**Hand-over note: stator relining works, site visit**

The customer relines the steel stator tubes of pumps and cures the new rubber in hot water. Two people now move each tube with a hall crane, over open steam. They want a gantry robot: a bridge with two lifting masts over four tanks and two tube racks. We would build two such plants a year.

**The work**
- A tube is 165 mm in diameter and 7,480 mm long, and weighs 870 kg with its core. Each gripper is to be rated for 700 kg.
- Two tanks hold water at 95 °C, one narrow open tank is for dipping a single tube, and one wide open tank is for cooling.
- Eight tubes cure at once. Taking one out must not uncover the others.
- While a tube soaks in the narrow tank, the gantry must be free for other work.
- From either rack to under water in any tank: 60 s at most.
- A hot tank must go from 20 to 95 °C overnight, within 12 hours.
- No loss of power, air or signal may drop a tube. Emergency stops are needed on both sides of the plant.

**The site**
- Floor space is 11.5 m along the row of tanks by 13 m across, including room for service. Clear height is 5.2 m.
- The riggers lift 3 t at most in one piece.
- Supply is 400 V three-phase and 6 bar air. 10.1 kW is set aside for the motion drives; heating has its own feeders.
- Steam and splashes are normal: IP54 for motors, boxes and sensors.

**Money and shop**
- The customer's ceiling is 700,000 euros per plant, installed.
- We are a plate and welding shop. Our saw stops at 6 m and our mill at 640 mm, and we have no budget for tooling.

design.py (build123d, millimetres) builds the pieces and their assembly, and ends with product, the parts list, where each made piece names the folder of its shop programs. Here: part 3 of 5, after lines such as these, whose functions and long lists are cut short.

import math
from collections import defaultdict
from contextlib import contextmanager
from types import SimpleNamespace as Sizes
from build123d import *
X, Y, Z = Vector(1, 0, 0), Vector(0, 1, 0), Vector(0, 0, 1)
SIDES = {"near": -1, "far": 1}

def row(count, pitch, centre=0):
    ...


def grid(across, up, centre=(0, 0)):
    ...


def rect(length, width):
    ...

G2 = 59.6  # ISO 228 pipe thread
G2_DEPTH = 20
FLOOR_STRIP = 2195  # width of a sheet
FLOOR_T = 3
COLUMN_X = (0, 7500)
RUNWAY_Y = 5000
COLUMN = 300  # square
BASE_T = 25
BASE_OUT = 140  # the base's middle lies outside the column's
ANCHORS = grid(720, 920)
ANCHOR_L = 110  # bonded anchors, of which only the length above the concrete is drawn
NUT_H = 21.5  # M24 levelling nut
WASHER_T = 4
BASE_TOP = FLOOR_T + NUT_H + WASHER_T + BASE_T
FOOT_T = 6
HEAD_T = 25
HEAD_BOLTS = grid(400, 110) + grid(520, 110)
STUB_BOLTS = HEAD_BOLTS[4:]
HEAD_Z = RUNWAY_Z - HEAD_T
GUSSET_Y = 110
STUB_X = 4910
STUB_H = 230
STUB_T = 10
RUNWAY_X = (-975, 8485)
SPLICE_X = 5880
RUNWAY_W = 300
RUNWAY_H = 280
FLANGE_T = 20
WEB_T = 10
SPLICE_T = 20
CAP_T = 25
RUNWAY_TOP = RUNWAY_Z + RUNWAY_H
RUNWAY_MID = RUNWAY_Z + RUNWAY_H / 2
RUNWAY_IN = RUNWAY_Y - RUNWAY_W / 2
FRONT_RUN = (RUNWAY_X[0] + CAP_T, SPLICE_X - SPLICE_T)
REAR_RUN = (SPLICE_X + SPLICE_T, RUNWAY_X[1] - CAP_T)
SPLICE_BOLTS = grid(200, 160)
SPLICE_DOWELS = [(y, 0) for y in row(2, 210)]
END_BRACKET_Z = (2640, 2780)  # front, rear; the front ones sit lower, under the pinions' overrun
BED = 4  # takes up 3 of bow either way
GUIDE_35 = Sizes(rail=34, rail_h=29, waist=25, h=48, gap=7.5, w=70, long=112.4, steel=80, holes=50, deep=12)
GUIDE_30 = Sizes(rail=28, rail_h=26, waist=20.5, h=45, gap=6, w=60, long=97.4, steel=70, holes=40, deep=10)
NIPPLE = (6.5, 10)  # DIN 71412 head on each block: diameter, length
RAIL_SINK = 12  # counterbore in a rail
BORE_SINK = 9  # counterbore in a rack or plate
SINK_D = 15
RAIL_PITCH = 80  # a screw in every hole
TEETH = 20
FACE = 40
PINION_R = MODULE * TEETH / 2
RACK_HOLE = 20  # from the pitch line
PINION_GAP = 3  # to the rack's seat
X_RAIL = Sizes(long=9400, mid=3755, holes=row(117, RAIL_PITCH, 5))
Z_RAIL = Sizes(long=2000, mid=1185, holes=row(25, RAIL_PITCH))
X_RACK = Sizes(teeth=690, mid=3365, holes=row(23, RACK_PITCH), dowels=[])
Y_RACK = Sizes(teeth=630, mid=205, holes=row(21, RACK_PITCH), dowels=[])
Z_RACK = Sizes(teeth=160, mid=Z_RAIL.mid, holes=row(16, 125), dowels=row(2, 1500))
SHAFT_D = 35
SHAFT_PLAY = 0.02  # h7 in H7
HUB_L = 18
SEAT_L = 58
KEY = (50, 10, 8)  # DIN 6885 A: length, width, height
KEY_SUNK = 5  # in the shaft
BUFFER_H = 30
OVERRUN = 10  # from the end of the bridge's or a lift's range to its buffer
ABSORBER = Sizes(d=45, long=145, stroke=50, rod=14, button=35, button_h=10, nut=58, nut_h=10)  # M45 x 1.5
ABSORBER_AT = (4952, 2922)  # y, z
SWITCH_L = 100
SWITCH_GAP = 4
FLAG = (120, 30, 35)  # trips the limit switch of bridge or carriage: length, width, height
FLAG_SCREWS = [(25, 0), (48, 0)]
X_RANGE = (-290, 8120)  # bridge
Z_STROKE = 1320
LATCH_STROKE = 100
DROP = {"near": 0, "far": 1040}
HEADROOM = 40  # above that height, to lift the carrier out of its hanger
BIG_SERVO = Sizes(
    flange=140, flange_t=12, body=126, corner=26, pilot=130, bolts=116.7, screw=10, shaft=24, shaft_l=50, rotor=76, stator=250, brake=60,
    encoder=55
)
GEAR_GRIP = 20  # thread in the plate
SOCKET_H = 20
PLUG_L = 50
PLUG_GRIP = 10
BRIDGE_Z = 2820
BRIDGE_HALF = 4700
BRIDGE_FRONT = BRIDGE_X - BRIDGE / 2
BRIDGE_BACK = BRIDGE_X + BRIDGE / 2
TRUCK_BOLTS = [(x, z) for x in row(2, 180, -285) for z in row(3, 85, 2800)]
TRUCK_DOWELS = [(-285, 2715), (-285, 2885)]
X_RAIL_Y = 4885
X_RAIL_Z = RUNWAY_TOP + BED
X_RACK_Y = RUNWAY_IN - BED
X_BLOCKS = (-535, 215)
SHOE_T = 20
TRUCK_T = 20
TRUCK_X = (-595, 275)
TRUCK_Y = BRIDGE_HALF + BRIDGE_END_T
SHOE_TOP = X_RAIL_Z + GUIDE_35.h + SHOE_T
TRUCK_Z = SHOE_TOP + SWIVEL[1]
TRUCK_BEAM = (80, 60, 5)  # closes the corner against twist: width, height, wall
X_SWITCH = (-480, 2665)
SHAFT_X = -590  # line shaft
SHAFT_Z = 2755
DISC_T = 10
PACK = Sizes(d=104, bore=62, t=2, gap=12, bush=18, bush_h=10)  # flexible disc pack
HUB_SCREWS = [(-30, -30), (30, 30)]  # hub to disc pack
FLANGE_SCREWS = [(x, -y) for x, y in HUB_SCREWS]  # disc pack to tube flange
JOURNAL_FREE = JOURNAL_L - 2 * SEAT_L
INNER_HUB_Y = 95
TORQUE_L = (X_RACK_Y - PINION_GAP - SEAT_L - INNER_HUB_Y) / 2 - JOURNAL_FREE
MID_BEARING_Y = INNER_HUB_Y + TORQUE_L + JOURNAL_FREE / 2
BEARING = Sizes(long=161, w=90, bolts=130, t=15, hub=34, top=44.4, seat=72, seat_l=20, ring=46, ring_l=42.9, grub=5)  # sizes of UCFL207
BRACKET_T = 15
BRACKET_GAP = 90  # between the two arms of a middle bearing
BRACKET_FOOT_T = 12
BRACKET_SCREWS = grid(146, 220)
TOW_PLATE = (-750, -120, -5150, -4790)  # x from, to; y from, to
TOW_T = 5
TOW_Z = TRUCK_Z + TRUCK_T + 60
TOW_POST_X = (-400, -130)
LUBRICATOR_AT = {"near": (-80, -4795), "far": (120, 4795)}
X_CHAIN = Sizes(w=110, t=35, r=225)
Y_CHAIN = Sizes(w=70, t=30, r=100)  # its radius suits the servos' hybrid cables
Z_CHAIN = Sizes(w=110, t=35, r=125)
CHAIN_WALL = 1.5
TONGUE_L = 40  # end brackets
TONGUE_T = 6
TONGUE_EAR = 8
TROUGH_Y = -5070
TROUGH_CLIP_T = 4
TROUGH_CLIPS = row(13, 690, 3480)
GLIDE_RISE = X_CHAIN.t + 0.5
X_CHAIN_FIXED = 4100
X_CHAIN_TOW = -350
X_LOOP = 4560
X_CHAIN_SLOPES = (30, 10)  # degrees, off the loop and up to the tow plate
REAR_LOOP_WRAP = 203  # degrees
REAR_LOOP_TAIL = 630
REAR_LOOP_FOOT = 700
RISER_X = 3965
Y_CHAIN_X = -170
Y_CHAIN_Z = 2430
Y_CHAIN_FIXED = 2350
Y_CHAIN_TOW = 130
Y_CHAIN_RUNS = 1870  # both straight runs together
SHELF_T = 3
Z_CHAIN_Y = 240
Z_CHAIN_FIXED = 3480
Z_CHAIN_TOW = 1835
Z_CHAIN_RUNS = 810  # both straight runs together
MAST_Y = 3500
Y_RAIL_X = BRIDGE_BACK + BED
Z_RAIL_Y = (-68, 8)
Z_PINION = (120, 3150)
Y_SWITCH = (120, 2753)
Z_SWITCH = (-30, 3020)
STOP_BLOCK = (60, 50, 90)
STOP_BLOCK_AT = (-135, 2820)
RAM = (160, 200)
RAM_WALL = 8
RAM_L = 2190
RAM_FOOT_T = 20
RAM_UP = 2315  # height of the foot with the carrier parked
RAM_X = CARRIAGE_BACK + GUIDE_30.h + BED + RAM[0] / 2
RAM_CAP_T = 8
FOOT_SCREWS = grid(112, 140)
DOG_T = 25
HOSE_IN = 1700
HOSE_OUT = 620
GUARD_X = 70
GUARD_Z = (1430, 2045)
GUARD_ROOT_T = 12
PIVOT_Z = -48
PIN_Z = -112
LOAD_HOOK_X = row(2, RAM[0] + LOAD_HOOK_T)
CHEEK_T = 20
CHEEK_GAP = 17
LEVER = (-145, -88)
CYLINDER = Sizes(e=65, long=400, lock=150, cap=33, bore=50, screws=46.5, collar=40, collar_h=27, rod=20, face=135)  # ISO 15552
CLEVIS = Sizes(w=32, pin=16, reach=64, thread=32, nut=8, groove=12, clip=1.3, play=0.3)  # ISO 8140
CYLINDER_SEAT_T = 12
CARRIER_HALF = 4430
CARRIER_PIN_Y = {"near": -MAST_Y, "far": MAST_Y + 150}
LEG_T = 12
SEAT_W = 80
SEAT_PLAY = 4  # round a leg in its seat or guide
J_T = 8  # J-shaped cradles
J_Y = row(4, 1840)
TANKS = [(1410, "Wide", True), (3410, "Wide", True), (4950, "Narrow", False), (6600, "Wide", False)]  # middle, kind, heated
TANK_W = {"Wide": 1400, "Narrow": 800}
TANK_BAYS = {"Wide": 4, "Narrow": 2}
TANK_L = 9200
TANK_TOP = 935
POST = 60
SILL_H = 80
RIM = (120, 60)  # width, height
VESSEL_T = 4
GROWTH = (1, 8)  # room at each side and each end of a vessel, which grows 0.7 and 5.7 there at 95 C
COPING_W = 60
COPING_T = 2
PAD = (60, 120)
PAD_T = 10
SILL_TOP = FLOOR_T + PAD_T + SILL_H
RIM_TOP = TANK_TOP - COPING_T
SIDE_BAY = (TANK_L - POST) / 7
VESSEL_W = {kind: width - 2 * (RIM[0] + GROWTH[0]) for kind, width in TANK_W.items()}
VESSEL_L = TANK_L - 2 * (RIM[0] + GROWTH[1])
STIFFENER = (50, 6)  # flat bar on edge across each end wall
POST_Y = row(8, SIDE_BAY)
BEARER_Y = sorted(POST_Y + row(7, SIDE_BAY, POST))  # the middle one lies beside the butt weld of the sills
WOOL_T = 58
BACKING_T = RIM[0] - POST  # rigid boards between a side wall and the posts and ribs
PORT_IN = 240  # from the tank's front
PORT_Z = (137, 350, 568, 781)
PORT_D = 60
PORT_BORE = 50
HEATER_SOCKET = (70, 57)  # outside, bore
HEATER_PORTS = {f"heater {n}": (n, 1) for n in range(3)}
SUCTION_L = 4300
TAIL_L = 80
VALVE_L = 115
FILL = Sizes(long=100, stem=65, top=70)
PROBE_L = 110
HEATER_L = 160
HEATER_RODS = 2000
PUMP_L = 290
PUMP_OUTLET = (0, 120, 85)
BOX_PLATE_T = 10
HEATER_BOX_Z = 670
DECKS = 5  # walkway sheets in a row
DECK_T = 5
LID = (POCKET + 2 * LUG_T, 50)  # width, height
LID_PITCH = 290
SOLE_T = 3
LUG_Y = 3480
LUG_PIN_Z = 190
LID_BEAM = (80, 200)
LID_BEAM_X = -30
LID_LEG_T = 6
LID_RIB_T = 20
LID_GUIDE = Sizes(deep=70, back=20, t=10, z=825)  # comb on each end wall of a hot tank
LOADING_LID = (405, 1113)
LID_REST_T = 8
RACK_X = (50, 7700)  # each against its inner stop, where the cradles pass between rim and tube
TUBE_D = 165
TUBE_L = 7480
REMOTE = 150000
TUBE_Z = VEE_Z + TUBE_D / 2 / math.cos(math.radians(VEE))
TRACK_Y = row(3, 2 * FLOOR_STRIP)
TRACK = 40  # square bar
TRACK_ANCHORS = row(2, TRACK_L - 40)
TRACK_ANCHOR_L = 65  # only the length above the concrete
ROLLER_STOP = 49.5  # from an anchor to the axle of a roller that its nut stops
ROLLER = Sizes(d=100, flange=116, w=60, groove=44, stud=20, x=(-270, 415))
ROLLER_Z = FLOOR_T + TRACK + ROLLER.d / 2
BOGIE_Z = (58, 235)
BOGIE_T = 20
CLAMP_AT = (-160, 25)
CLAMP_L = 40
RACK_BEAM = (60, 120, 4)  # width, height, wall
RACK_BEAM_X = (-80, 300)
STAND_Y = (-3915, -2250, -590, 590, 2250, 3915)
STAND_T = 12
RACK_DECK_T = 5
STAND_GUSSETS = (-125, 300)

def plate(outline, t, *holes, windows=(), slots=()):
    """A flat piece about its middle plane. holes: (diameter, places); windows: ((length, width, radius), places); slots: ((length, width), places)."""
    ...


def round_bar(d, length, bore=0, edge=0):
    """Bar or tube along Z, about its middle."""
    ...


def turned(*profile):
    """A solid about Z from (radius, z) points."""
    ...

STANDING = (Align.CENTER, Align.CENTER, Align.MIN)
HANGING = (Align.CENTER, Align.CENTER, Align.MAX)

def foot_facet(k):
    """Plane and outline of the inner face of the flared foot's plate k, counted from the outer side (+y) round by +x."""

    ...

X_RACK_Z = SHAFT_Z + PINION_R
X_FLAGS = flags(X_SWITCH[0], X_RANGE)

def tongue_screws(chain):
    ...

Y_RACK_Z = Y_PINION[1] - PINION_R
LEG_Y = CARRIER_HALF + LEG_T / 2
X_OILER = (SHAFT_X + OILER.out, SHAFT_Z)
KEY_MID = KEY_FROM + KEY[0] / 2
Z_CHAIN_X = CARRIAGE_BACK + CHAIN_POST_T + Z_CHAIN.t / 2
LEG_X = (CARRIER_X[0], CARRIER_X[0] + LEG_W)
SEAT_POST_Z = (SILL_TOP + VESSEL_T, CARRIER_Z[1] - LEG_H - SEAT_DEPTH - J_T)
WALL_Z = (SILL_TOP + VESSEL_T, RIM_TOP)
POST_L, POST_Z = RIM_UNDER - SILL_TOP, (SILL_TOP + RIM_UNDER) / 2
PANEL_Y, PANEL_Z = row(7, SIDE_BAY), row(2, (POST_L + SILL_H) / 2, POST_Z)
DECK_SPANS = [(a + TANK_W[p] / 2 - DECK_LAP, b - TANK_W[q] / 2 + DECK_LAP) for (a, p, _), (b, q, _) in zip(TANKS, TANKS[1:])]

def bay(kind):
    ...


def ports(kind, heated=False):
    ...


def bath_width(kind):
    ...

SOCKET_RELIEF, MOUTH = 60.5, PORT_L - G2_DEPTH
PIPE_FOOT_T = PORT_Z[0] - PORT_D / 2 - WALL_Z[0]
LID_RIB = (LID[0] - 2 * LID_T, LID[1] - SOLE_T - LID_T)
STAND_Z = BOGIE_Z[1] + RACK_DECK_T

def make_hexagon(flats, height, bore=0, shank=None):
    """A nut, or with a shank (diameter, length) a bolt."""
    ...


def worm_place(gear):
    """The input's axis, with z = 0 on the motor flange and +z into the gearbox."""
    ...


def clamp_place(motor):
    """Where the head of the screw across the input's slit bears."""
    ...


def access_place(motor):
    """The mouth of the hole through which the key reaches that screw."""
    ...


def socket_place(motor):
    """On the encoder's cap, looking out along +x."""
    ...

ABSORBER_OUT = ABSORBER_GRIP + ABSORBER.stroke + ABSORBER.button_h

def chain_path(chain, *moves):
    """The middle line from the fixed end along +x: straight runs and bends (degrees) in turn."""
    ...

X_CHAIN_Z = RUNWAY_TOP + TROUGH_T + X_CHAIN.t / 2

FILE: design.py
def bridge_chain_path():
    """Over the loop, down onto the glide decks, along them, and up to the tow plate."""
    (down, up), r, end = map(math.radians, X_CHAIN_SLOPES), X_CHAIN.r, 60
    fall = (2 * r * math.cos(down) - GLIDE_RISE) / math.sin(down)
    rise = (TOW_Z - X_CHAIN.t / 2 - X_CHAIN_Z - GLIDE_RISE - 2 * r * (1 - math.cos(up))) / math.sin(up)
    glide = X_LOOP - X_CHAIN_TOW - 2 * r * (math.sin(down) + math.sin(up)) - fall * math.cos(down) - rise * math.cos(up) - end
    return chain_path(
        X_CHAIN, X_LOOP - X_CHAIN_FIXED, 180 + X_CHAIN_SLOPES[0], fall, -X_CHAIN_SLOPES[0], glide, -X_CHAIN_SLOPES[1], rise,
        X_CHAIN_SLOPES[1], end
    )


def rear_chain_path():
    """A spare length that lies looped at the rear of the trough until the plant is put to work."""
    return chain_path(X_CHAIN, REAR_LOOP_FOOT, REAR_LOOP_WRAP, REAR_LOOP_TAIL)


def carriage_chain_path(name):
    ahead = SIDES[name] * (MAST_Y - Y_CHAIN_FIXED) + Y_CHAIN_TOW
    return chain_path(Y_CHAIN, (Y_CHAIN_RUNS + ahead) / 2, 180, (Y_CHAIN_RUNS - ahead) / 2)


def lift_chain_path(name):
    ahead = RAM_UP - DROP[name] + Z_CHAIN_TOW - Z_CHAIN_FIXED
    return chain_path(Z_CHAIN, (Z_CHAIN_RUNS + ahead) / 2, 180, (Z_CHAIN_RUNS - ahead) / 2)


def make_energy_chain(chain, path):
    with BuildPart() as band:
        with BuildSketch(Plane.YZ):
            Rectangle(chain.t, chain.w)
            Rectangle(chain.t - 2 * CHAIN_WALL, chain.w - 2 * CHAIN_WALL, mode=Mode.SUBTRACT)
        sweep(path=path)
    return band.part


def make_chain_end(chain, hole):
    """The chain leaves it along +x."""
    with BuildPart() as bracket:
        with Locations((-TONGUE_L / 2, (TONGUE_T - chain.t) / 2)):
            Box(TONGUE_L, TONGUE_T, chain.w + 4 * TONGUE_EAR)
            with Locations(*[(0, 0, z) for z in tongue_screws(chain)]):
                Cylinder(hole / 2, TONGUE_T, rotation=(90, 0, 0), mode=Mode.SUBTRACT)
        with Locations(*[(-TONGUE_L / 2, 0, z) for z in row(2, chain.w - CHAIN_WALL)]):
            Box(TONGUE_L, chain.t, CHAIN_WALL)
    return bracket.part


def make_track_roller(flanged=True):
    """On a stud that seats on z = 0."""
    r, rim, lip = ROLLER.d / 2, ROLLER.flange / 2, (ROLLER.w - ROLLER.groove) / 2
    half = [(rim, 2), (rim, lip), (r, lip)] if flanged else [(r, 2)]
    return turned(
        (0, -BOGIE_T), (ROLLER.stud / 2, -BOGIE_T), (ROLLER.stud / 2, 0), (18, 0), (18, 2), *half, *[(u, ROLLER.w - z) for u, z in half[::-1]],
        (0, ROLLER.w - 2)
    )


CORNER_BAY = VESSEL_L / 2 - POST_Y[-2]
FLOOR_BAYS = {"Long": SIDE_BAY / 2, "Short": SIDE_BAY / 2 - 2 * POST}


def make_side_insulation(length):
    """It leads the water's pressure from the wall to posts and ribs, and lets the wall slide."""
    return plate(rect(length - 4, POST_L - 2 * VESSEL_T), BACKING_T)


def make_floor_insulation(name):
    return plate(rect(TANK_W["Wide"] - 2 * POST - 4, FLOOR_BAYS[name] - 2 * GROWTH[1]), WOOL_T)


def make_end_insulation(kind, holes=0):
    x = PORT_IN - (POST + bay(kind)) / 2
    return plate(
        rect(bay(kind) - POST - 4, (POST_L - SILL_H) / 2 - 2 * VESSEL_T), WOOL_T,
        (HEATER_SOCKET[0] + 4, [(x, z - PANEL_Z[0]) for z in PORT_Z[:holes]])
    )


LID_BOARDS = {"Lid insulation": (0, LUG_Y - LID_RIB_T / 2), "Lid end insulation": (LUG_Y + LID_RIB_T / 2, TANK_L / 2)}


def make_lid_insulation(name="Lid insulation"):
    start, end = LID_BOARDS[name]
    return plate(rect(LID[0] - 10, end - start - 6), LID[1] - 10)


def pipe_fitting(*body):
    """A body on a G2 socket, whose mouth lies on z = 0."""
    with BuildPart() as fitting:
        add(make_hexagon(70, G2_DEPTH, G2))
        add(turned((0, G2_DEPTH), (34, G2_DEPTH), *body))
    return fitting.part

def make_hose_tail():
    with BuildPart() as tail:
        add(pipe_fitting((34, 28), (20, 34), (20, TAIL_L), (0, TAIL_L)))
        Hole(16)
    return tail.part


def make_ball_valve():
    """The drain: shut while the plant works."""
    with BuildPart() as valve:
        add(
            pipe_fitting(
                (42, 40), (42, 75), (34, 95), (34, VALVE_L), (G2 / 2, VALVE_L), (G2 / 2, VALVE_L - G2_DEPTH), (0, VALVE_L - G2_DEPTH)
            )
        )
        with Locations(Location((0, 0, 58), (0, 90, 0))):
            Cylinder(8, 80, align=STANDING)
            with Locations((0, 60, 80)):
                Box(24, 160, 5)
    return valve.part


def make_isolating_valve():
    """Open. With both shut, pump and return hose come off a full tank."""
    neck = VALVE_L - G2_DEPTH
    with BuildPart() as valve:
        add(pipe_fitting((42, 40), (42, 75), (34, neck), (G2 / 2, neck), (G2 / 2, VALVE_L), (0, VALVE_L)))
        with Locations(Location((0, 0, 58), (0, 90, 0))):
            Cylinder(8, 100, align=STANDING)
            with Locations((-60, 0, 100)):
                Box(160, 24, 5)
        Hole(PORT_BORE / 2)
    return valve.part


def make_fill_valve(coil=False):
    """Shut. It has a handwheel, or on a hot tank a coil."""
    with BuildPart() as valve:
        add(pipe_fitting((34, FILL.long - 30), (10, FILL.long - 25), (10, FILL.long), (0, FILL.long)))
        with Locations(Location((0, 0, FILL.long / 2), (0, 90, 0))):
            Cylinder(8, FILL.stem, align=STANDING)
            with Locations((0, 0, FILL.stem)):
                Cylinder(*((20, 45) if coil else (FILL.top / 2, 8)))
    return valve.part


def make_level_probe():
    return pipe_fitting((34, 30), (20, 36), (20, PROBE_L), (0, PROBE_L))


def make_immersion_heater():
    """Its gasket seats on z = 0."""
    with BuildPart() as heater:
        add(make_hexagon(70, 22, shank=(G2, G2_DEPTH)))
        add(turned((0, 0), (34, 0), (34, 50), (60, 50), (60, HEATER_L), (0, HEATER_L)))
        with PolarLocations(14, 3):
            Cylinder(8, HEATER_RODS, align=HANGING)
    return heater.part


def make_circulation_pump():
    with BuildPart() as pump:
        add(pipe_fitting((34, 50), (85, 60), (85, 110), (60, 120), (60, PUMP_L - 10), (50, PUMP_L), (0, PUMP_L)))
        with Locations(Location(PUMP_OUTLET, (90, 0, 0))):
            Cylinder(20, PUMP_OUTLET[1], align=STANDING)
    return pump.part


def make_stator_tube():
    """The work, with its moulding core in it."""
    return round_bar(TUBE_D, TUBE_L, edge=3)


# ---------------------------------------------------------------- Erection: each copy's place, body, joins and step

places, bodies, joins, order = defaultdict(list), defaultdict(list), [], []
joints, couples, loops, drives, tools, bends, cables, mounted = [], [], [], [], [], [], [], []
open_bodies, open_groups = ["frame"], [order]
DIP_X = TANKS[2][0]


def lifts(depth):
    """Both rams at one depth under the height at which the carrier is parked."""
    return {f"{name} lift": DROP[name] - depth for name in SIDES}


def carriages(shift):
    """Both rams over the carrier's pins, which stand shift away from where they are parked."""
    return {f"{name} carriage": CARRIER_PIN_Y[name] - s * MAST_Y + shift for name, s in SIDES.items()}


LATCHES_OPEN = {f"{name} latch": LATCH_STROKE for name in SIDES}
RAMS_UP = {"far lift": DROP["far"], "far carriage": carriages(0)["far carriage"]} | LATCHES_OPEN
OVER_OPEN_TANK = RAMS_UP | {"bridge": DIP_X}


def at(x, y, z, along=X, up=Z):
    """A place whose x and z axes lie along and up."""
    return Plane((x, y, z), x_dir=along, z_dir=up).location


def axis_of(place):
    return Plane(place).z_dir


def note(piece, place, body=None):
    """Records one copy and gives its name."""
    places[piece].append(place)
    name = f"{piece}-{len(places[piece])}"
    bodies[body or open_bodies[-1]].append(name)
    return name


def step(names, way, travel=300):
    """way: the side they come from, or a list of straight moves from their place outward."""
    move = {"path": [list(v) for v in way]} if isinstance(way, list) else {"from": list(way), "travel": travel}
    open_groups[-1].append({"put": names, **move})


def join(names, others, how="weld"):
    joins.extend([a, b, how] for a in names for b in others)


def put(piece, where, way, to=(), how="weld", travel=300):
    """One step that brings one or more copies and joins each to the copies in to."""
    names = [note(piece, place) for place in (where if isinstance(where, list) else [where])]
    step(names, way, travel)
    join(names, to, how)
    return names


def screw(d, length, base, spots, kind="Thread-locked screw", travel=0, way=None):
    """Screws whose heads bear on the plane z = 0 of base. They go in with medium thread locker."""
    return put(f"{kind} M{d}x{length}", [base * Pos(u, v) for u, v in spots], way or axis_of(base), travel=travel or length + 5)


@contextmanager
def on(body):
    open_bodies.append(body)
    yield
    open_bodies.pop()


@contextmanager
def bench(name, way, travel=300):
    """What is put inside is built aside, then brought in as one."""
    open_groups.append([])
    yield
    steps = open_groups.pop()
    open_groups[-1].append({"group": name, "steps": steps})
    step([f"@{name}"], way, travel)


def joint(name, kind, parent, point, axis, **more):
    joints.append({"name": name, "type": kind, "on": parent, "moves": name, "at": list(point), "axis": list(axis), **more})


def copies(piece, shape):
    return [place * shape for place in places[piece]]


def lay_floor():
    """Gives the sheets from the near side to the far side."""
    sheets = [
        put("Edge floor sheet" if s * y > 0 else "Floor sheet", at(0, y, FLOOR_T / 2, X, Z * s), Z)[0]
        for y in TRACK_Y
        for s in SIDES.values()
    ]
    mounted.extend(sheets)  # they only lie on the concrete, under tracks and tanks
    return sheets


def weld_vessel(x, kind, heated, roots):
    """Gives its bottom, its side walls, its end walls and its suction pipes."""
    face = VESSEL_L / 2 - VESSEL_T
    with bench(f"vessel at {x}", Z, 1000):
        bottom = put(f"{kind} tank bottom", at(x, 0, SILL_TOP + VESSEL_T / 2), Z)
        pipes = []
        for reach in (SUCTION_L, 2 * SUCTION_L) if heated else ():
            tip = roots["suction"] * Pos(0, 0, -reach)
            foot = put("Pipe foot", at(tip.position.X, tip.position.Y + PORT_D, WALL_Z[0] + PIPE_FOOT_T / 2), Z, bottom)
            pipes += put("Suction pipe", tip * Pos(0, 0, SUCTION_L / 2), Z, pipes + foot)
        sides = put("Tank side wall", [at(u, 0, 0, Y, X) for u in row(2, VESSEL_W[kind] - VESSEL_T, x)], Z, bottom)
        ends = []
        for wall, s in ((f"{kind} end wall", -1), ("Hot port wall" if heated else f"{kind} port wall", 1)):
            end = put(wall, at(x, s * (face + VESSEL_T / 2), 0, X, -Y), Y * s, bottom + sides)
            ends += end
            put(f"{kind} stiffener", at(x, s * (VESSEL_L + STIFFENER[0]) / 2, POST_Z), Y * s, end)
            if heated:
                put("Lid guide", at(x, s * face, LID_GUIDE.z, X, Z * -s), Z, end)
            if x == DIP_X:
                middle = x + sum(LEG_X) / 2
                post = put("Seat post", at(middle, s * (face - RIM[1] / 2), sum(SEAT_POST_Z) / 2, Z, Y), Z, bottom + end, travel=900)
                seat = put("Carrier seat", at(middle, s * (face - SEAT_W / 2), SEAT_POST_Z[1], Y), Z, post + end, travel=500)
                if s < 0:
                    put("Seat wedge", [at(middle, u * (LEG_T + SEAT_PLAY) / 2 - LEG_Y, SEAT_POST_Z[1] + J_T, Y * u, X * u) for u in (-1, 1)], Z, seat)
    return bottom, sides, ends, pipes


FITTINGS = {
    "drain": ["Ball valve"], "overflow": ["Hose tail"], "suction": ["Isolating valve", "Circulation pump"],
    "return": ["Isolating valve", "Hose tail"], "level": ["Level transmitter"], "dry run": ["Dry-run switch"]
} | dict.fromkeys(HEATER_PORTS, ["Immersion heater"])


def erect_tank(x, kind, heated, floor):
    """Gives the side rims (front, then rear; near, then far), the end copings and the front corner posts."""
    edges, sill_z, rim_z = row(2, TANK_W[kind] - POST, x), SILL_TOP - SILL_H / 2, RIM_TOP - RIM[1] / 2
    roots = {use: at(x + u, VESSEL_L / 2 - VESSEL_T - 8, z, Z, Y) for use, (u, z) in ports(kind, heated).items()}
    with bench(f"tank at {x}", Z, 1200):
        sills = []
        for edge in edges:
            near = put("Tank sill", at(edge, -TANK_L / 4, sill_z, Y), Z)
            sills.append(near + put("Tank sill", at(edge, TANK_L / 4, sill_z, Y), Z, near))
        bearers = [put(f"{kind} bearer", at(x, y, sill_z), Z, [pair[y > 0] for pair in sills])[0] for y in BEARER_Y]
        for edge, pair in zip(edges, sills):
            for y in row(len(POST_Y), (TANK_L - PAD[1]) / (len(POST_Y) - 1)):
                sheet = floor[int(y // FLOOR_STRIP) + len(floor) // 2]
                join(put("Levelling pad", at(edge, y, FLOOR_T + PAD_T / 2), -Z, [pair[y > 0]]), [sheet], "rests")
        posts = [[put("Tank post", at(edge, y, POST_Z, Z, X), Z, [pair[y > 0]])[0] for y in POST_Y] for edge, pair in zip(edges, sills)]
        mullions = []
        for k in (0, -1):
            mullions.append(
                put("Tank post", [at(u, POST_Y[k], POST_Z, Z, X) for u in row(TANK_BAYS[kind] - 1, bay(kind), x)], Z, [bearers[k]])
            )
            line = [posts[0][k], *mullions[-1], posts[1][k]]
            for n, u in enumerate(row(TANK_BAYS[kind], bay(kind), x)):
                put(f"{kind} rib", at(u, POST_Y[k], POST_Z), Y * math.copysign(1, POST_Y[k]), line[n : n + 2])
        for s, edge, line in zip((-1, 1), edges, posts):
            ribs = [put("Side rib", at(edge, y, POST_Z, Y), X * s, line[n : n + 2]) for n, y in enumerate(PANEL_Y)]
            corners = row(2, VESSEL_L - CORNER_BAY)
            for y, rib in zip((corners[0], *PANEL_Y[1:-1], corners[1]), ribs):
                board = at(edge - s * (POST + BACKING_T) / 2, y, POST_Z, Y, X)
                put("Corner insulation" if y in corners else "Side insulation", board, X * -s, rib, "glue", 100)
        # The vessel is welded to the middle bearer only, with 309L wire; everywhere else it slides in its frame as the bath heats it.
        bottom, sides, ends, pipes = weld_vessel(x, kind, heated, roots)
        join(bottom, [bearers[len(bearers) // 2]])
        rims, copings = [], []
        for u, line in zip(row(2, TANK_W[kind] - RIM[0], x), posts):
            near = put("Side rim", at(u, -TANK_L / 4, rim_z, Y), Z, line[:4])
            rims.append(near + put("Side rim", at(u, TANK_L / 4, rim_z, Y), Z, line[4:] + near))
        for k, y in enumerate(row(2, TANK_L - RIM[0])):
            put(f"{kind} end rim", at(x, y, rim_z), Z, [rims[0][k], rims[1][k], *mullions[k]])
        for s, side, end in zip((-1, 1), sides, ends):
            put("Side coping", at(x + s * (bath_width(kind) + COPING_W) / 2, 0, RIM_TOP + COPING_T / 2, Y), Z, [side])
            copings += put(f"{kind} end coping", at(x, s * ((VESSEL_L + COPING_W) / 2 - VESSEL_T), RIM_TOP + COPING_T / 2), Z, [end])
        stubs = {use: put("Heater socket" if use in HEATER_PORTS else "Tank port", root, Y, ends[1:]) for use, root in roots.items()}
        if heated:
            put("Box plate", at(x + bay(kind), (TANK_L + BOX_PLATE_T) / 2, HEATER_BOX_Z, Z, Y), Y, mullions[1][2:])
            join(stubs["suction"], pipes[:1])
            for k, name in enumerate(FLOOR_BAYS):
                boards = [at(x, (a + b) / 2, SILL_TOP - WOOL_T / 2) for a, b in zip(BEARER_Y[k::2], BEARER_Y[k + 1 :: 2])]
                put(f"{name} floor insulation", boards, -Z, bottom, "glue")
        for s, end in zip((-1, 1), ends):
            panels = defaultdict(list)
            for u, z in [(u, z) for u in row(TANK_BAYS[kind], bay(kind)) for z in PANEL_Z]:
                holes = sum(s > 0 and abs(v - u) < bay(kind) / 2 and (w > POST_Z) == (z > POST_Z) for v, w in ports(kind, heated).values())
                panels[("end", "port", "twin port")[holes]].append(at(x + u, s * (VESSEL_L + WOOL_T) / 2, z, X, -Y))
            for holes, spots in panels.items():
                put(f"{kind} {holes} insulation", spots, Y * s, [end], "glue")
    mouths, fittings = {}, FITTINGS | {"fill": ["Make-up valve" if heated else "Fill valve"]}
    for use, root in roots.items():  # screwed on with pipe sealant, the heaters onto their gaskets
        for k, fitting in enumerate(fittings[use]):
            mouths[use] = root * Pos(0, 0, MOUTH + k * (VALVE_L - G2_DEPTH))
            put(fitting, mouths[use], Y, travel=HEATER_RODS + 100)
    if heated:
        wire_tank(x + bay(kind), mouths)
    return rims, copings, [posts[0][0], posts[0][-1]]


def lay_lid(x, z, seats, loading=False):
    lid = "Loading lid" if loading else "Lid"
    with bench(f"lid at {x:.0f}", Z, 1000):
        sole = put(f"{lid} sole", at(x, 0, z + SOLE_T / 2), Z)
        beam = []
        for s in SIDES.values():
            beam = put(f"{lid} beam", at(x + LID_BEAM_X, s * CARRIER_HALF / 2, z - LID_BEAM[1] / 2, Y), -Z, sole + beam)
            put("Lid hook", [at(x, y, z, X, -Y) for y in J_Y if s * y > 0], -X, sole + beam)
            put("Lid leg", at(x, s * (CARRIER_HALF + LID_LEG_T / 2), z, X, -Y), -Z, sole + beam)
        top = []
        boards = {(name, s): at(x, s * sum(run) / 2, z + SOLE_T + (LID[1] - 10) / 2) for name, run in LID_BOARDS.items() for s in (-1, 1)}
        for s in SIDES.values():
            y = s * LUG_Y
            rib = put("Lid rib", at(x, y, z + SOLE_T + LID_RIB[1] / 2, X, -Y), Z, sole)
            put("Lid insulation", boards["Lid insulation", s], Z, sole, "rests")
            top = put(f"{lid} top", at(x, s * TANK_L / 4, z + LID[1], Y * s, -Z), Z, sole + rib + top)
            first = put(f"{lid} lug", at(x, y, z + LID[1], Y), Z, top)
            second = put(f"{lid} lug", at(x, y, z + LID[1], -Y), Z, top + first)
            put("Lug pin", at(x, y, z + LID[1] + LUG_PIN_Z, Y, X), X, first + second)
        for s in SIDES.values():
            put("Lid end insulation", boards["Lid end insulation", s], Y * s, sole, "glue", 1200)
    join(sole, seats, "rests")


def erect_tanks(floor):
    """Gives the rests of the loading lid."""
    built = [erect_tank(*tank, floor) for tank in TANKS]
    for name, (x0, x1), before, behind in zip(("Front", "Middle", "Rear"), DECK_SPANS, built, built[1:]):
        for y in row(DECKS, TANK_L / DECKS):
            under = [pair[k] for pair in (before[0][1], behind[0][0]) for k in ((0, 1) if y == 0 else (y > 0,))]
            put(f"{name} walkway", at((x0 + x1) / 2, y, RIM_TOP + DECK_T, X, -Z), Z, under, "rests")
    for (x, _, heated), (_, copings, _) in zip(TANKS, built):
        for u in row(4, LID_PITCH, x) if heated else ():
            lay_lid(u, TANK_TOP, copings)
    front = TANKS[0][0] - TANK_W["Wide"] / 2
    rests = []
    for y, post, rim in zip((POST_Y[0], POST_Y[-1]), built[0][2], built[0][0][0]):
        arm = put("Lid rest", at(front, y, LOADING_LID[1] - LID_REST_T, X, -Y), -X, [post, rim], travel=100)
        rests += put("Lid rest pad", at(front, y, LOADING_LID[1] - LID_REST_T / 2), Z, arm)
    return rests


def erect_tube_rack(name, x, track_x):
    """It is rolled out by hand for loading, and clamped to its tracks. Gives the stands that the tube lies on."""
    anchors = [(track_x + u, y) for u in TRACK_ANCHORS for y in TRACK_Y]
    mounted.extend(put("Track anchor", [at(*p, TRACK_ANCHOR_L) for p in anchors], Z))
    tracks = put("Floor track", [at(track_x, y, FLOOR_T + TRACK / 2) for y in TRACK_Y], Z)
    put("Nut M16", [at(*p, FLOOR_T + TRACK) for p in anchors], Z)
    shift = -(ROLLER.w + BOGIE_T) / 2
    with on(name), bench(name, Z, 1000):
        bogies = put("Bogie plate", [at(x, y + shift, 0, X, -Y) for y in TRACK_Y], Z)
        beams = [
            put("Trolley beam", [at(x + u, y, BOGIE_Z[1] - RACK_BEAM[1] / 2, Y) for u in RACK_BEAM_X], Z, bogies[k : k + 2])
            for k, y in enumerate(row(2, TRACK_Y[2], shift))
        ]
        deck, stands = put("Trolley deck", at(x, shift, STAND_Z - RACK_DECK_T / 2), Z, beams[0] + beams[1]), []
        for y in STAND_Y:
            stand = put("Tube stand", at(x, y, 0, X, -Y), Z, deck)
            put("Stand gusset", [at(x + u, y - STAND_T / 2, STAND_Z, -Y, -X) for u in STAND_GUSSETS], -Y, deck + stand)
            stands += stand
        for y in TRACK_Y:  # only the middle track guides it
            put("Plain track roller" if y else "Track roller", [at(x + u, y - ROLLER.w / 2, ROLLER_Z, X, Y) for u in ROLLER.x], Y, travel=40)
    with on(name):
        clamps = put("Clamp screw", [at(x + CLAMP_AT[0], y - TRACK / 2 - CLAMP_L, CLAMP_AT[1], X, -Y) for y in TRACK_Y], -Y, travel=45)
    travel = [track_x + u - math.copysign(ROLLER_STOP, u) - x - v for u, v in zip(TRACK_ANCHORS, ROLLER.x)]
    joint(name, "slide", "frame", (x, 0, ROLLER_Z), X, range=travel, lifts_off=True, holds_by=[clamps[1], tracks[1]])
    return stands[1:-1]


TUBE_PIVOT = Vector(-2500, 0, TUBE_Z - REMOTE)


def lay_tubes(stands):
    with on("tube"):
        put("Stator tube", at(RACK_X[0], 0, TUBE_Z, X, Y), Z)
    joint(
        "tube", "turn-slide", "front rack", TUBE_PIVOT, Z, about=list(Y), range={"slide": [0, Z_STROKE], "turn": [-2.6, 2.6]}, loose=True,
        after=OVER_OPEN_TANK
    )
    with on("rear rack"):
        put("Stator tube", at(RACK_X[1], 0, TUBE_Z, X, Y), Z, stands[1], "rests")


def erect_column(x, s):
    y = s * RUNWAY_Y
    studs = [(x + u, y + s * BASE_OUT + v) for u, v in ANCHORS]
    mounted.extend(put("Anchor stud", [at(u, v, ANCHOR_L) for u, v in studs], Z))
    put("Nut M24", [at(u, v, FLOOR_T) for u, v in studs], Z)
    put("Washer", [at(u, v, FLOOR_T + NUT_H) for u, v in studs], Z)
    with bench(f"column at {x}, {y}", Z):
        base = put("Base plate", at(x, y + s * BASE_OUT, BASE_TOP - BASE_T / 2, X * s), Z)
        tube = put("Column tube" if s > 0 else "Supply column tube" if x == COLUMN_X[1] else "Stop column tube", at(x, y, 0), Z, base)
        facets = {}
        for k, piece in (
            (0, "Outer foot plate"), (4, "Inner foot plate"), (2, "Side foot plate"), (1, "Outer foot corner"), (3, "Inner foot corner")
        ):
            plane = foot_facet(k)[0].offset(FOOT_T / 2)
            for hand in (1, -1) if k % 4 else (1,):
                origin, along, out = (Vector(hand * v.X, s * v.Y, v.Z) for v in (plane.origin, plane.x_dir, plane.z_dir))
                beside = [facets[n, hand if n % 4 else 1] for n in (k - 1, k + 1)] if k % 2 else tube
                facets[k, hand] = put(piece, at(x + origin.X, y + origin.Y, origin.Z, along, out * (hand * s)), out, base + beside)[0]
        head = put("Head plate", at(x, y, HEAD_Z + HEAD_T / 2), Z, tube)
        for u in (-1, 1):
            put("Head gusset", [at(x + u * COLUMN / 2, y + v, HEAD_Z, X * u, Y * -u) for v in (-GUSSET_Y, GUSSET_Y)], X * u, tube + head)
    put("Washer", [at(u, v, BASE_TOP) for u, v in studs], Z, travel=80)
    put("Nut M24", [at(u, v, BASE_TOP + WASHER_T) for u, v in studs], Z, travel=80)


def bed_down(piece, place, steel, way=None):
    """A rail or rack, pressed into its bed on the steel."""
    put(f"{piece} bed", place, way or axis_of(place), steel, "glue")
    return put(piece, place, way or axis_of(place))


def lay_rail(piece, run, place, steel):
    bed_down(piece, place, steel)
    screw(8, 30, place * Pos(0, 0, GUIDE_30.rail_h - RAIL_SINK), [(x, 0) for x in run.holes])


def lay_rack(piece, run, place, steel, way=None):
    rack, from_below = bed_down(piece, place, steel, way), [axis_of(place) * 150, Z * -400] if way else None
    screw(8, 45, place * Pos(0, -RACK_HOLE, FACE - BORE_SINK), [(x, 0) for x in run.holes], travel=150, way=from_below)
    for x in run.dowels:
        put("Rack dowel", place * Pos(x, -RACK_HOLE, -RAM_WALL - BED), axis_of(place), rack, "press", 60)  # m6 in H7, drawn at size
    return rack[0]


def fit_flag(place):
    put("Limit flag", place * Pos(0, 0, FLAG[2] / 2), axis_of(place))
    screw(6, 45, place * Pos(0, 0, FLAG[2]), FLAG_SCREWS)


def fit_travel_guide(name, s, flanges):
    rail, covers = at(X_RAIL.mid, s * X_RAIL_Y, X_RAIL_Z), GUIDE_35.long / 2 + NIPPLE[1] + SINK_D / 2
    put("Travel rail bed", rail, Z, flanges, "glue")
    with bench(f"{name} travel guide", Z):
        put("Travel rail", rail, Z)
        with on("bridge"):
            blocks = [put("Guide block 35", place, -X, travel=1400)[0] for place in travel_blocks(s)[::-1]]
    for covered in (False, True):
        holes = [(x, 0) for x in X_RAIL.holes if any(abs(X_RAIL.mid + x - block) < covers for block in X_BLOCKS) == covered]
        screw(8, 35, rail * Pos(0, 0, GUIDE_35.rail_h - RAIL_SINK), holes)
    open_groups[-1][-1]["aside"] = {block: [2 * RAIL_PITCH, 0, 0] for block in blocks}  # pushed along to uncover the last holes
    with on("bridge"):
        for x in X_BLOCKS:
            top = at(x, s * X_RAIL_Y, SHOE_TOP)
            put("Block shoe", top * Pos(0, 0, -SHOE_T / 2), Z)
            screw(8, 30, top, grid(GUIDE_35.holes, GUIDE_35.holes))
            put("Spherical washer", top, Z)


def travel_blocks(s):
    """Their nipples face each other."""
    return [at(x, s * X_RAIL_Y, X_RAIL_Z, X * u) for x, u in zip(X_BLOCKS, (1, -1))]


def erect_runway(name, s):
    """Gives its inner webs."""
    y, web_y, flange_z = s * RUNWAY_Y, (RUNWAY_W - WEB_T) / 2, (RUNWAY_H - FLANGE_T) / 2
    with bench(f"{name} runway", Z):
        boxes = []
        for part, u in (("front", -1), ("rear", 1)):
            with bench(f"{name} {part} girder", X * u):
                bottom = put(f"{part.title()} bottom flange", at(0, y, RUNWAY_MID - flange_z), Z)
                webs = [
                    put(f"{part.title()} {face} web", at(0, y + v * web_y, RUNWAY_MID, X, -Y), Z, bottom)[0]
                    for face, v in (("inner", -s), ("outer", s))
                ]
                top = put(f"{name.title()} {part} top flange", at(0, y, RUNWAY_MID + flange_z, X, Z * -s), Z, webs)
                boxes.append(bottom + webs + top)
                splice = at(SPLICE_X + u * SPLICE_T / 2, y, RUNWAY_MID, Y * s, X * s)
                end = put(f"{part.title()} splice plate", splice, X * -u, boxes[-1])
                cap = put("Runway cap", at(RUNWAY_X[u > 0] - u * CAP_T / 2, y, RUNWAY_MID, Y * -s, X * -s), X * u, boxes[-1])
                put("End bracket", at(RUNWAY_X[u > 0] - u * CAP_T / 2, s * RUNWAY_IN, END_BRACKET_Z[u > 0], Y * -s, X * -s), Y * -s, cap)
                if s < 0:
                    clips = [at(x, y - (RUNWAY_W + TROUGH_CLIP_T) / 2, RUNWAY_TOP, X, -Y) for x in TROUGH_CLIPS if (x - SPLICE_X) * u > 0]
                    put("Trough clip", clips, -Y, top)
                    put("Cable way guard", splice, X * -u, end, "glue", 40)
                    put("Cable way guard", at(COLUMN_X[u > 0], y, RUNWAY_MID - flange_z), -Z, bottom, "glue", 40)
        screw(20, 45, at(SPLICE_X + SPLICE_T, y, RUNWAY_MID, Y, X), SPLICE_BOLTS, "Bolt")
        put("Dowel", [at(SPLICE_X - SPLICE_T, y + v, RUNWAY_MID + w, Y, X) for v, w in SPLICE_DOWELS], X, end, "press", 60)
        fit_travel_guide(name, s, [box[-1] for box in boxes])
        for x, u in ((FRONT_RUN[0], 1), (REAR_RUN[1], -1)):
            put("Travel buffer", at(x, s * ABSORBER_AT[0], ABSORBER_AT[1], Y, X * u), X * u, travel=60)
        if s < 0:
            put("Riser edge guard", at(RISER_X, TROUGH_Y, RUNWAY_TOP), Z, boxes[0][-1:], "glue")
            for x, u in X_FLAGS:
                fit_flag(at(x, -RUNWAY_IN, X_SWITCH[1], X * u, Y))
    for x in COLUMN_X:
        screw(20, 45, at(x, y, HEAD_Z, X, -Z), HEAD_BOLTS, "Bolt", 300)
    with bench(f"{name} stub column", -Z):
        head = put("Head plate", at(STUB_X, y, HEAD_Z + HEAD_T / 2), Z)
        walls = put("Stub wall", [at(x, y, HEAD_Z - STUB_H / 2, Y, X) for x in row(2, COLUMN - 3 * STUB_T, STUB_X)], -Z, head)
        cheeks = put("Stub cheek", [at(STUB_X, v, HEAD_Z, X, -Y) for v in row(2, COLUMN - 3 * STUB_T, y)], -Z, head + walls)
        put("Stub sole", at(STUB_X, y, HEAD_Z - STUB_H - FLANGE_T / 2), -Z, walls + cheeks)
    screw(20, 45, at(STUB_X, y, HEAD_Z, X, -Z), STUB_BOLTS, "Bolt")
    return [box[1] for box in boxes]


def pinion_seat(rack, centre):
    """The place of the pinion whose axis passes through centre, turned into mesh with the rack at that place."""
    along = Plane(rack).to_local_coords(Vector(centre)).X
    return rack * Pos(along, PINION_R, PINION_GAP + SEAT_L) * Rot(0, 0, -90 - math.degrees(along / PINION_R)) * Rot(180, 0, 0)


def toward(seat, way):
    """The same mesh, whole teeth further round, with the keyway as near to way as it comes."""
    return max((seat * Rot(0, 0, k * 360 / TEETH) for k in range(TEETH)), key=lambda place: Plane(place).x_dir.dot(way))


def lay_key(seat):
    place = seat * Location((SHAFT_D / 2 - KEY_SUNK, 0, KEY_MID), (0, 90, 0))
    put("Key", place, axis_of(place), travel=20)


def set_screw(seat, radius=SHAFT_D / 2 - KEY_SUNK + KEY[2], z=HUB_L / 2):
    place = seat * Location((radius + 10, 0, z), (0, 90, 0))
    put("Thread-locked set screw", place, axis_of(place), travel=20)


def fit_pinion(seat):
    lay_key(seat)
    pinion = put("Pinion", seat, axis_of(seat), travel=80)
    set_screw(seat)
    return pinion[0]


def fit_drive(axis, name, gear, place, seat, keyed_pinion=False):
    """Gearbox, servo and pinion of one axis, built on the bench and screwed on at place. Gives the drive's copies and its plug's place."""
    parent, motor, flange = open_bodies[-1], gear.motor, place * worm_place(gear)
    output = at(*place.position, Plane(seat).x_dir, axis_of(place))
    servo = at(*flange.position, Y, axis_of(flange))
    plug = servo * socket_place(motor) * Pos(0, 0, SOCKET_H - PLUG_GRIP)
    with bench(f"{name} drive", -axis_of(place), 200):
        box = [
            note(f"{axis} gearbox", place), note(f"{axis} gearbox output", output, f"{name} pinion"),
            note(f"{axis} gearbox input", flange, f"{name} rotor")
        ]
        step(box, Z)
        parts = [
            note(f"{axis} servo stator", servo), note(f"{axis} servo rotor", flange, f"{name} rotor"), note(f"{axis} servo brake", servo),
            note(f"{axis} servo encoder", servo)
        ]
        step(parts, -axis_of(flange), 80)
        join(parts[1:2], box[2:], "clamp")  # the gearbox's clamping hub
        screw(
            motor.screw, 25 if motor is BIG_SERVO else 16, servo * Location((0, 0, -motor.flange_t), (180, 0, 0)),
            grid(motor.bolts, motor.bolts)
        )
        with on(f"{name} rotor"):
            screw(6, 16, flange * clamp_place(motor), [(0, 0)], travel=motor.flange)
        put("Access plug", flange * access_place(motor), axis_of(flange * access_place(motor)), box[:1], "press", 20)
        put("Servo plug", plug, Y, travel=40)
        with on(f"{name} pinion"):
            wheel = fit_pinion(seat) if keyed_pinion else box[1]
    screw(10, gear.w + GEAR_GRIP, place * Location((0, 0, -gear.w), (180, 0, 0)), grid(gear.bolts, gear.bolts))
    joint(f"{name} pinion", "hinge", parent, (place * Pos(0, 0, -gear.w / 2)).position, axis_of(place))
    joint(f"{name} rotor", "hinge", parent, flange.position, axis_of(flange))
    return Sizes(by=parts[:2], gears=box[:0:-1], pinion=wheel, plug=(plug * Pos(0, 0, PLUG_L)).position, ratio=gear.ratio)


def couple_drive(name, drive, rack, sense, rated, peak, speed):
    couples.append(
        {"follows": f"{name} pinion", "drive": name, "ratio": sense * math.degrees(1 / PINION_R), "between": [drive.pinion, rack]}
    )
    couples.append({"follows": f"{name} rotor", "drive": f"{name} pinion", "ratio": drive.ratio, "between": drive.gears, "unit": True})
    drives.append({"joint": name, "by": drive.by, "rated": rated, "peak": peak, "speed": speed, "brake": True})


def travel_rack_place(s):
    return at(X_RACK.mid, s * X_RACK_Y, X_RACK_Z, X * -s, Y * -s)


def shaft_seat(y, way):
    """A hub's place on the line shaft, with its keyway where the pinions need it."""
    keyway = Plane(toward(pinion_seat(travel_rack_place(1), (SHAFT_X, 0, SHAFT_Z)), -X)).x_dir
    return at(SHAFT_X, y, SHAFT_Z, keyway, Y * way)


def fit_torque_tube(start, s):
    with on("bridge pinion"), bench(f"torque tube at {s * start:.0f}", Y * s, 80):
        tube = put("Torque tube", shaft_seat(s * (start + TORQUE_L / 2), s), Z)
        seats = [shaft_seat(s * start, s), shaft_seat(s * (start + TORQUE_L), -s)]
        for seat in seats:
            put("Tube flange", seat * Pos(0, 0, SEAT_L + PACK.gap), -axis_of(seat), tube)
        for seat in seats:
            for piece, z, heads, spots in (("Disc pack", SEAT_L, PACK.gap - PACK.bush_h, FLANGE_SCREWS), ("Shaft hub", 0, -DISC_T, HUB_SCREWS)):
                put(piece, seat * Pos(0, 0, z), -axis_of(seat))
                screw(8, 20, seat * Location((0, 0, SEAT_L + heads), (180, 0, 0)), [(x, -y) for x, y in spots])
    with on("bridge pinion"):
        set_screw(seats[0])


def fit_bearing(face, way, side):
    """A flange bearing on the face y = face, looking along way."""
    housing, ring = at(SHAFT_X, face, SHAFT_Z, Z, Y * way), shaft_seat(face, way)
    step([note("Bearing housing", housing), note("Bearing outer ring", housing), note("Bearing inner ring", ring, "bridge pinion")], side)
    return ring


def bolt_bearing(heads, way, grip, length):
    """Two screws whose heads bear on y = heads and look along way, and their nuts."""
    base, spots = at(SHAFT_X, heads, SHAFT_Z, Z, Y * way), row(2, BEARING.bolts)
    screw(12, length, base, [(x, 0) for x in spots])
    put("Nut M12", [base * Location((x, 0, -grip), (180, 0, 0)) for x in spots], Y * -way, travel=length - grip + 2)


def fit_journal(rings, middle):
    """A journal in its two bearings, with the key toward the middle of the bridge."""
    s = math.copysign(1, middle)
    with on("bridge pinion"):
        put("Journal", shaft_seat(middle, 1), Y * s)
        for ring in rings:
            set_screw(ring, (SHAFT_D - SHAFT_PLAY) / 2, BEARING.top - BEARING.grub)
        lay_key(shaft_seat(middle - s * JOURNAL_FREE / 2, -s))


def weld_truck(s):
    """Gives its side plate."""
    side = put("Truck side plate", at(0, s * (TRUCK_Y + TRUCK_T / 2), 0, X, -Y), Z)
    top = put("Truck top plate" if s < 0 else "Floating top plate", at(0, s * TRUCK_Y, TRUCK_Z + TRUCK_T / 2, X, Z * s), Z, side)
    put("Truck beam", at(sum(TRUCK_X) / 2, s * (TRUCK_Y + TRUCK_T + TRUCK_BEAM[0] / 2), TRUCK_Z - TRUCK_BEAM[1] / 2), Y * s, side + top)
    put("Absorber bracket", [place * Pos(0, 0, -TRUCK_T / 2) for place in absorber_places(s)], -Z, top)
    if s < 0:
        post = put("Tow post", at(sum(TOW_POST_X) / 2, TOW_PLATE[3] - POST, (TOW_Z + TRUCK_Z + TRUCK_T) / 2), Z, top)
        put("Tow plate", at(0, 0, TOW_Z + TOW_T / 2), Z, post)
    return side


def absorber_places(s):
    ends = zip((FRONT_RUN[0], REAR_RUN[1]), X_RANGE, (-1, 1))
    return [at(cap - end - u * (BUFFER_H + OVERRUN + ABSORBER_OUT), s * ABSORBER_AT[0], ABSORBER_AT[1], Y * u, X * u) for cap, end, u in ends]

def fit_line_shaft_and_truck(name, s):
    """From the gearbox outward: torque tube, middle bearings, torque tube, end truck. Gives the pinion."""
    free, outside = JOURNAL_FREE / 2, s * (TRUCK_Y + TRUCK_T)
    with on("bridge pinion"):
        lay_key(shaft_seat(s * INNER_HUB_Y, s))
    fit_torque_tube(INNER_HUB_Y, s)
    with bench(f"{name} middle bearing", [Y * (s * 80), X * -300]):
        foot_place, rings = at(BRIDGE_FRONT - BRACKET_FOOT_T / 2, s * MID_BEARING_Y, BRIDGE_Z, -Y, -X), []
        foot = put("Bearing arm foot", foot_place, X)
        put("Bearing arm", [at(0, y, 0, X, -Y) for y in row(2, BRACKET_GAP + BRACKET_T, s * MID_BEARING_Y)], -X, foot)
        for face, u in zip(row(2, BRACKET_GAP, s * MID_BEARING_Y), (-1, 1)):
            rings.append(fit_bearing(face, -u, -X))
            bolt_bearing(face + u * BRACKET_T, u, BRACKET_T + BEARING.t, 45)
        fit_journal(rings, s * MID_BEARING_Y)
    screw(8, 25, foot_place * Pos(0, 0, BRACKET_FOOT_T / 2), BRACKET_SCREWS)
    with on("bridge pinion"):
        set_screw(shaft_seat(s * (MID_BEARING_Y - free), -s))
        lay_key(shaft_seat(s * (MID_BEARING_Y + free), s))
    fit_torque_tube(MID_BEARING_Y + free, s)
    end = MID_BEARING_Y + free + TORQUE_L
    with bench(f"{name} end truck", Y * s):
        side = weld_truck(s)
        for place in absorber_places(s):
            put("Shock absorber", place, axis_of(place), travel=60)
            put("Absorber nut", place * Pos(0, 0, ABSORBER.nut_h / 2), axis_of(place), travel=200)
            put("Absorber nut", place * Pos(0, 0, -TRUCK_T - ABSORBER.nut_h / 2), -axis_of(place), travel=40)
        if s < 0:
            fit_switch(BRIDGE_SWITCH, RUNWAY_IN - FLAG[2] - TRUCK_Y, TRUCK_T)
        rings = [fit_bearing(s * TRUCK_Y, -s, Y * -s), fit_bearing(outside, s, Y * s)]
        bolt_bearing(outside + s * BEARING.t, s, TRUCK_T + 2 * BEARING.t, 70)
        fit_journal(rings, s * (end + free))
        put("Travel oiler", at(X_OILER[0], outside, X_OILER[1], X, Y * s), Y * s, travel=40)
        with on("bridge pinion"):
            pinion = fit_pinion(shaft_seat(s * (end + 2 * free), s))
    # Dowels are m6, driven with retaining compound into holes reamed H7 through both pieces, and drawn at size
    put("Dowel", [at(x, s * BRIDGE_HALF, z, X, Y * s) for x, z in TRUCK_DOWELS], Y * s, side, "press", 60)
    screw(16, 40, at(0, outside, 0, X * -s, Y * s), [(-s * x, z) for x, z in TRUCK_BOLTS])
    with on("bridge pinion"):
        set_screw(shaft_seat(s * end, -s))
    put(f"{name.title()} lubricator", at(*LUBRICATOR_AT[name], TRUCK_Z + TRUCK_T), Z)
    pipe_truck_grease(name, s)
    return pinion


BRIDGE_SWITCH = at(X_SWITCH[0], FLAG[2] + SWITCH_GAP - RUNWAY_IN, X_SWITCH[1], X, -Y)


def mast_switches(y):
    """One looks for the flags on the bridge, one at the ram."""
    return (
        at(BRIDGE_BACK + FLAG[2] + SWITCH_GAP, y + Y_SWITCH[0], Y_SWITCH[1], Y, -X),
        at(RAM_X - RAM[0] / 2 - SWITCH_GAP, y + Z_SWITCH[0], Z_SWITCH[1], Y, X),
    )


def fit_switch(face, reach, t):
    """reach: from the steel that it senses to the back of the plate, t thick, that its two nuts clamp."""
    put("Limit switch", face, -axis_of(face), travel=SWITCH_L)
    put("Switch nut", face * Pos(0, 0, SWITCH_GAP - reach + t), axis_of(face), travel=SWITCH_L)
    put("Switch nut", face * Location((0, 0, SWITCH_GAP - reach), (180, 0, 0)), -axis_of(face), travel=60)


def lay_chain(piece, axis, chain, place, path, way, towed, body=None):
    """An energy chain with its end brackets; the fixed one is screwed down. towed: the body that pulls the other."""
    unit = [note(piece, place, body), note(f"{axis} chain fixed end", place)]
    step(unit + [note(f"{axis} chain towed end", place * Pos(path @ 1) * Rot(180, 0, 0), towed)], way)
    screw(
        6, 12 if chain is Z_CHAIN else 16, place * at(-TONGUE_L / 2, TONGUE_T - chain.t / 2, 0, Z, Y),
        [(u, 0) for u in tongue_screws(chain)]
    )
    if chain is Y_CHAIN:  # the shelf is too thin for a thread
        put("Lock nut", [place * at(-TONGUE_L / 2, -chain.t / 2 - SHELF_T, u, Z, -Y) for u in tongue_screws(chain)], -Z, travel=20)


def tow_chain(chain, place, path, t):
    screw(6, 12, place * Pos(path @ 1) * at(-TONGUE_L / 2, chain.t / 2 + t, 0, Z, Y), [(u, 0) for u in tongue_screws(chain)])


CROSS_RACK = at(Y_RAIL_X, Y_RACK.mid, Y_RACK_Z, Y, X)
BRIDGE_CHAIN = at(X_CHAIN_FIXED, TROUGH_Y, X_CHAIN_Z, X, -Y)


def carriage_chain_place(s):
    return at(Y_CHAIN_X, s * Y_CHAIN_FIXED, Y_CHAIN_Z, Y, X)


def lift_chain_place(s):
    return at(Z_CHAIN_X, s * MAST_Y + Z_CHAIN_Y, Z_CHAIN_FIXED, Z, Y)


def ram_place(name):
    return Pos(RAM_X, SIDES[name] * MAST_Y, RAM_UP - DROP[name])


def fit_gripper(name):
    ram, lift = ram_place(name), f"{name} lift"
    pivot, barrel = ram * at(0, 0, PIVOT_Z, Y, X), ram * Pos(0, LEVER[0], CYLINDER.face)
    fork = ram * Pos(0, LEVER[0], PIVOT_Z + LEVER[1])
    cylinder = [note("Latch cylinder", barrel), note("Latch rod", barrel, f"{name} latch")]
    step(cylinder, [Z * 260, Y * -200])
    screw(8, 25, barrel * at(0, 0, -CYLINDER_SEAT_T, X, -Z), grid(CYLINDER.screws, CYLINDER.screws))
    with on(f"{name} latch"):
        put("Rod nut", fork * Pos(0, 0, CLEVIS.reach), -Z, travel=60)
        put("Rod clevis", fork, -Z, travel=60)
    with bench(f"{name} gripper", -Z):
        flange = put("Gripper flange", ram * Pos(0, 0, -RAM_FOOT_T / 2), Z)
        for side, u in (("Front", -1), ("Rear", 1)):
            put(f"{side} gripper cheek", ram * at(u * (CHEEK_GAP + CHEEK_T) / 2, 0, 0, Y, X), -Z, flange)
        hooks = [put("Load hook", ram * at(x, 0, 0, Y, X), X * u, flange)[0] for x, u in zip(LOAD_HOOK_X, (-1, 1))]
        with on(f"{name} hook"), bench(f"{name} bushed hook", -Z):
            hook = put("Latch hook", pivot, X)
            put("Hook bush", pivot, X, hook, "press", 40)
        put("Thread-locked shoulder screw", ram * at(CHEEK_GAP / 2, 0, PIVOT_Z, Y, -X), -X, travel=80)
    screw(16, 40, ram * at(0, 0, -RAM_FOOT_T, X, -Z), FOOT_SCREWS, "Thread-locked stainless screw")
    with on(f"{name} latch"):
        pin = put("Clevis pin", fork * at(CLEVIS.w / 2, 0, 0, Y, X), X, travel=60)
        put("Clevis clip", fork * at(-CLEVIS.w / 2 - CLEVIS.play, 0, 0, Y, -X), -Y, pin, "clamp", 40)
    joint(f"{name} latch", "slide", lift, barrel.position, Z, range=[0, LATCH_STROKE])
    joint(f"{name} hook", "hinge", lift, pivot.position, X)
    loops.append(
        {
            "between": [f"{name} hook", f"{name} latch"], "type": "slot", "at": list(fork.position), "axis": list(X),
            "along": list(Vector(0, *LEVER).normalized())
        }
    )
    # 990 N on the rod side at 6 bar; its "brake" is the spring rod lock
    drives.append({"joint": f"{name} latch", "by": cylinder, "rated": 690, "peak": 990, "speed": 100, "brake": True})
    tools.append({"on": hooks[0], "at": list((ram * Pos(0, 0, PIN_Z)).position), "payload_kg": 700})  # half a tube and its carrier weigh 600


def erect_ram(name):
    """Gives the rack's name and place."""
    ram, stop_z = ram_place(name), STOP_BLOCK_AT[1] - RAM_UP - HEADROOM
    reach = STOP_BLOCK[2] / 2 + BUFFER_H + OVERRUN + DOG_T / 2
    with on(f"{name} lift"), bench(f"{name} ram", Z, 2400):
        tube = put("Ram tube", ram, Z)
        put("Ram foot", ram * Pos(0, 0, RAM_FOOT_T / 2), -Z, tube)
        put("Ram cap", ram * Pos(0, 0, RAM_L + RAM_CAP_T / 2), Z, tube)
        put("Lower dog", ram * Pos(0, -RAM[1] / 2, stop_z - reach), -Y, tube)
        put("Upper dog", ram * Pos(0, -RAM[1] / 2, stop_z + Z_STROKE + reach), -Y, tube)
        put("Cylinder seat", ram * Pos(0, LEVER[0], CYLINDER.face - CYLINDER_SEAT_T / 2), -Y, tube)
        put("Chain arm", ram * at(0, 0, Z_CHAIN_TOW - TONGUE_L / 2, Z, Y), Y, tube)
        if name == "far":
            root = put("Guard root", ram * at(0, -(RAM[1] + GUARD_ROOT_T) / 2, GUARD_Z[1], X, -Y), -Y, tube)
            put("Hose guard", ram * at(GUARD_X, -RAM[1] / 2, GUARD_Z[1], X, -Z), -Y, root)
        for s, z in ((1, HOSE_IN), (-1, HOSE_OUT)):
            put("Grommet", ram * at(0, s * RAM[1] / 2, z, X, Y * s), Y * s, travel=20)
        for y in Z_RAIL_Y:
            lay_rail("Lift rail", Z_RAIL, ram * at(-RAM[0] / 2 - BED, y, Z_RAIL.mid, -Z, -X), tube)
        place = ram * at(-RAM[0] / 2 - BED, Z_PINION[0] - PINION_R, Z_RACK.mid, Z, -X)
        rack = lay_rack("Lift rack", Z_RACK, place, tube)
    return rack, place
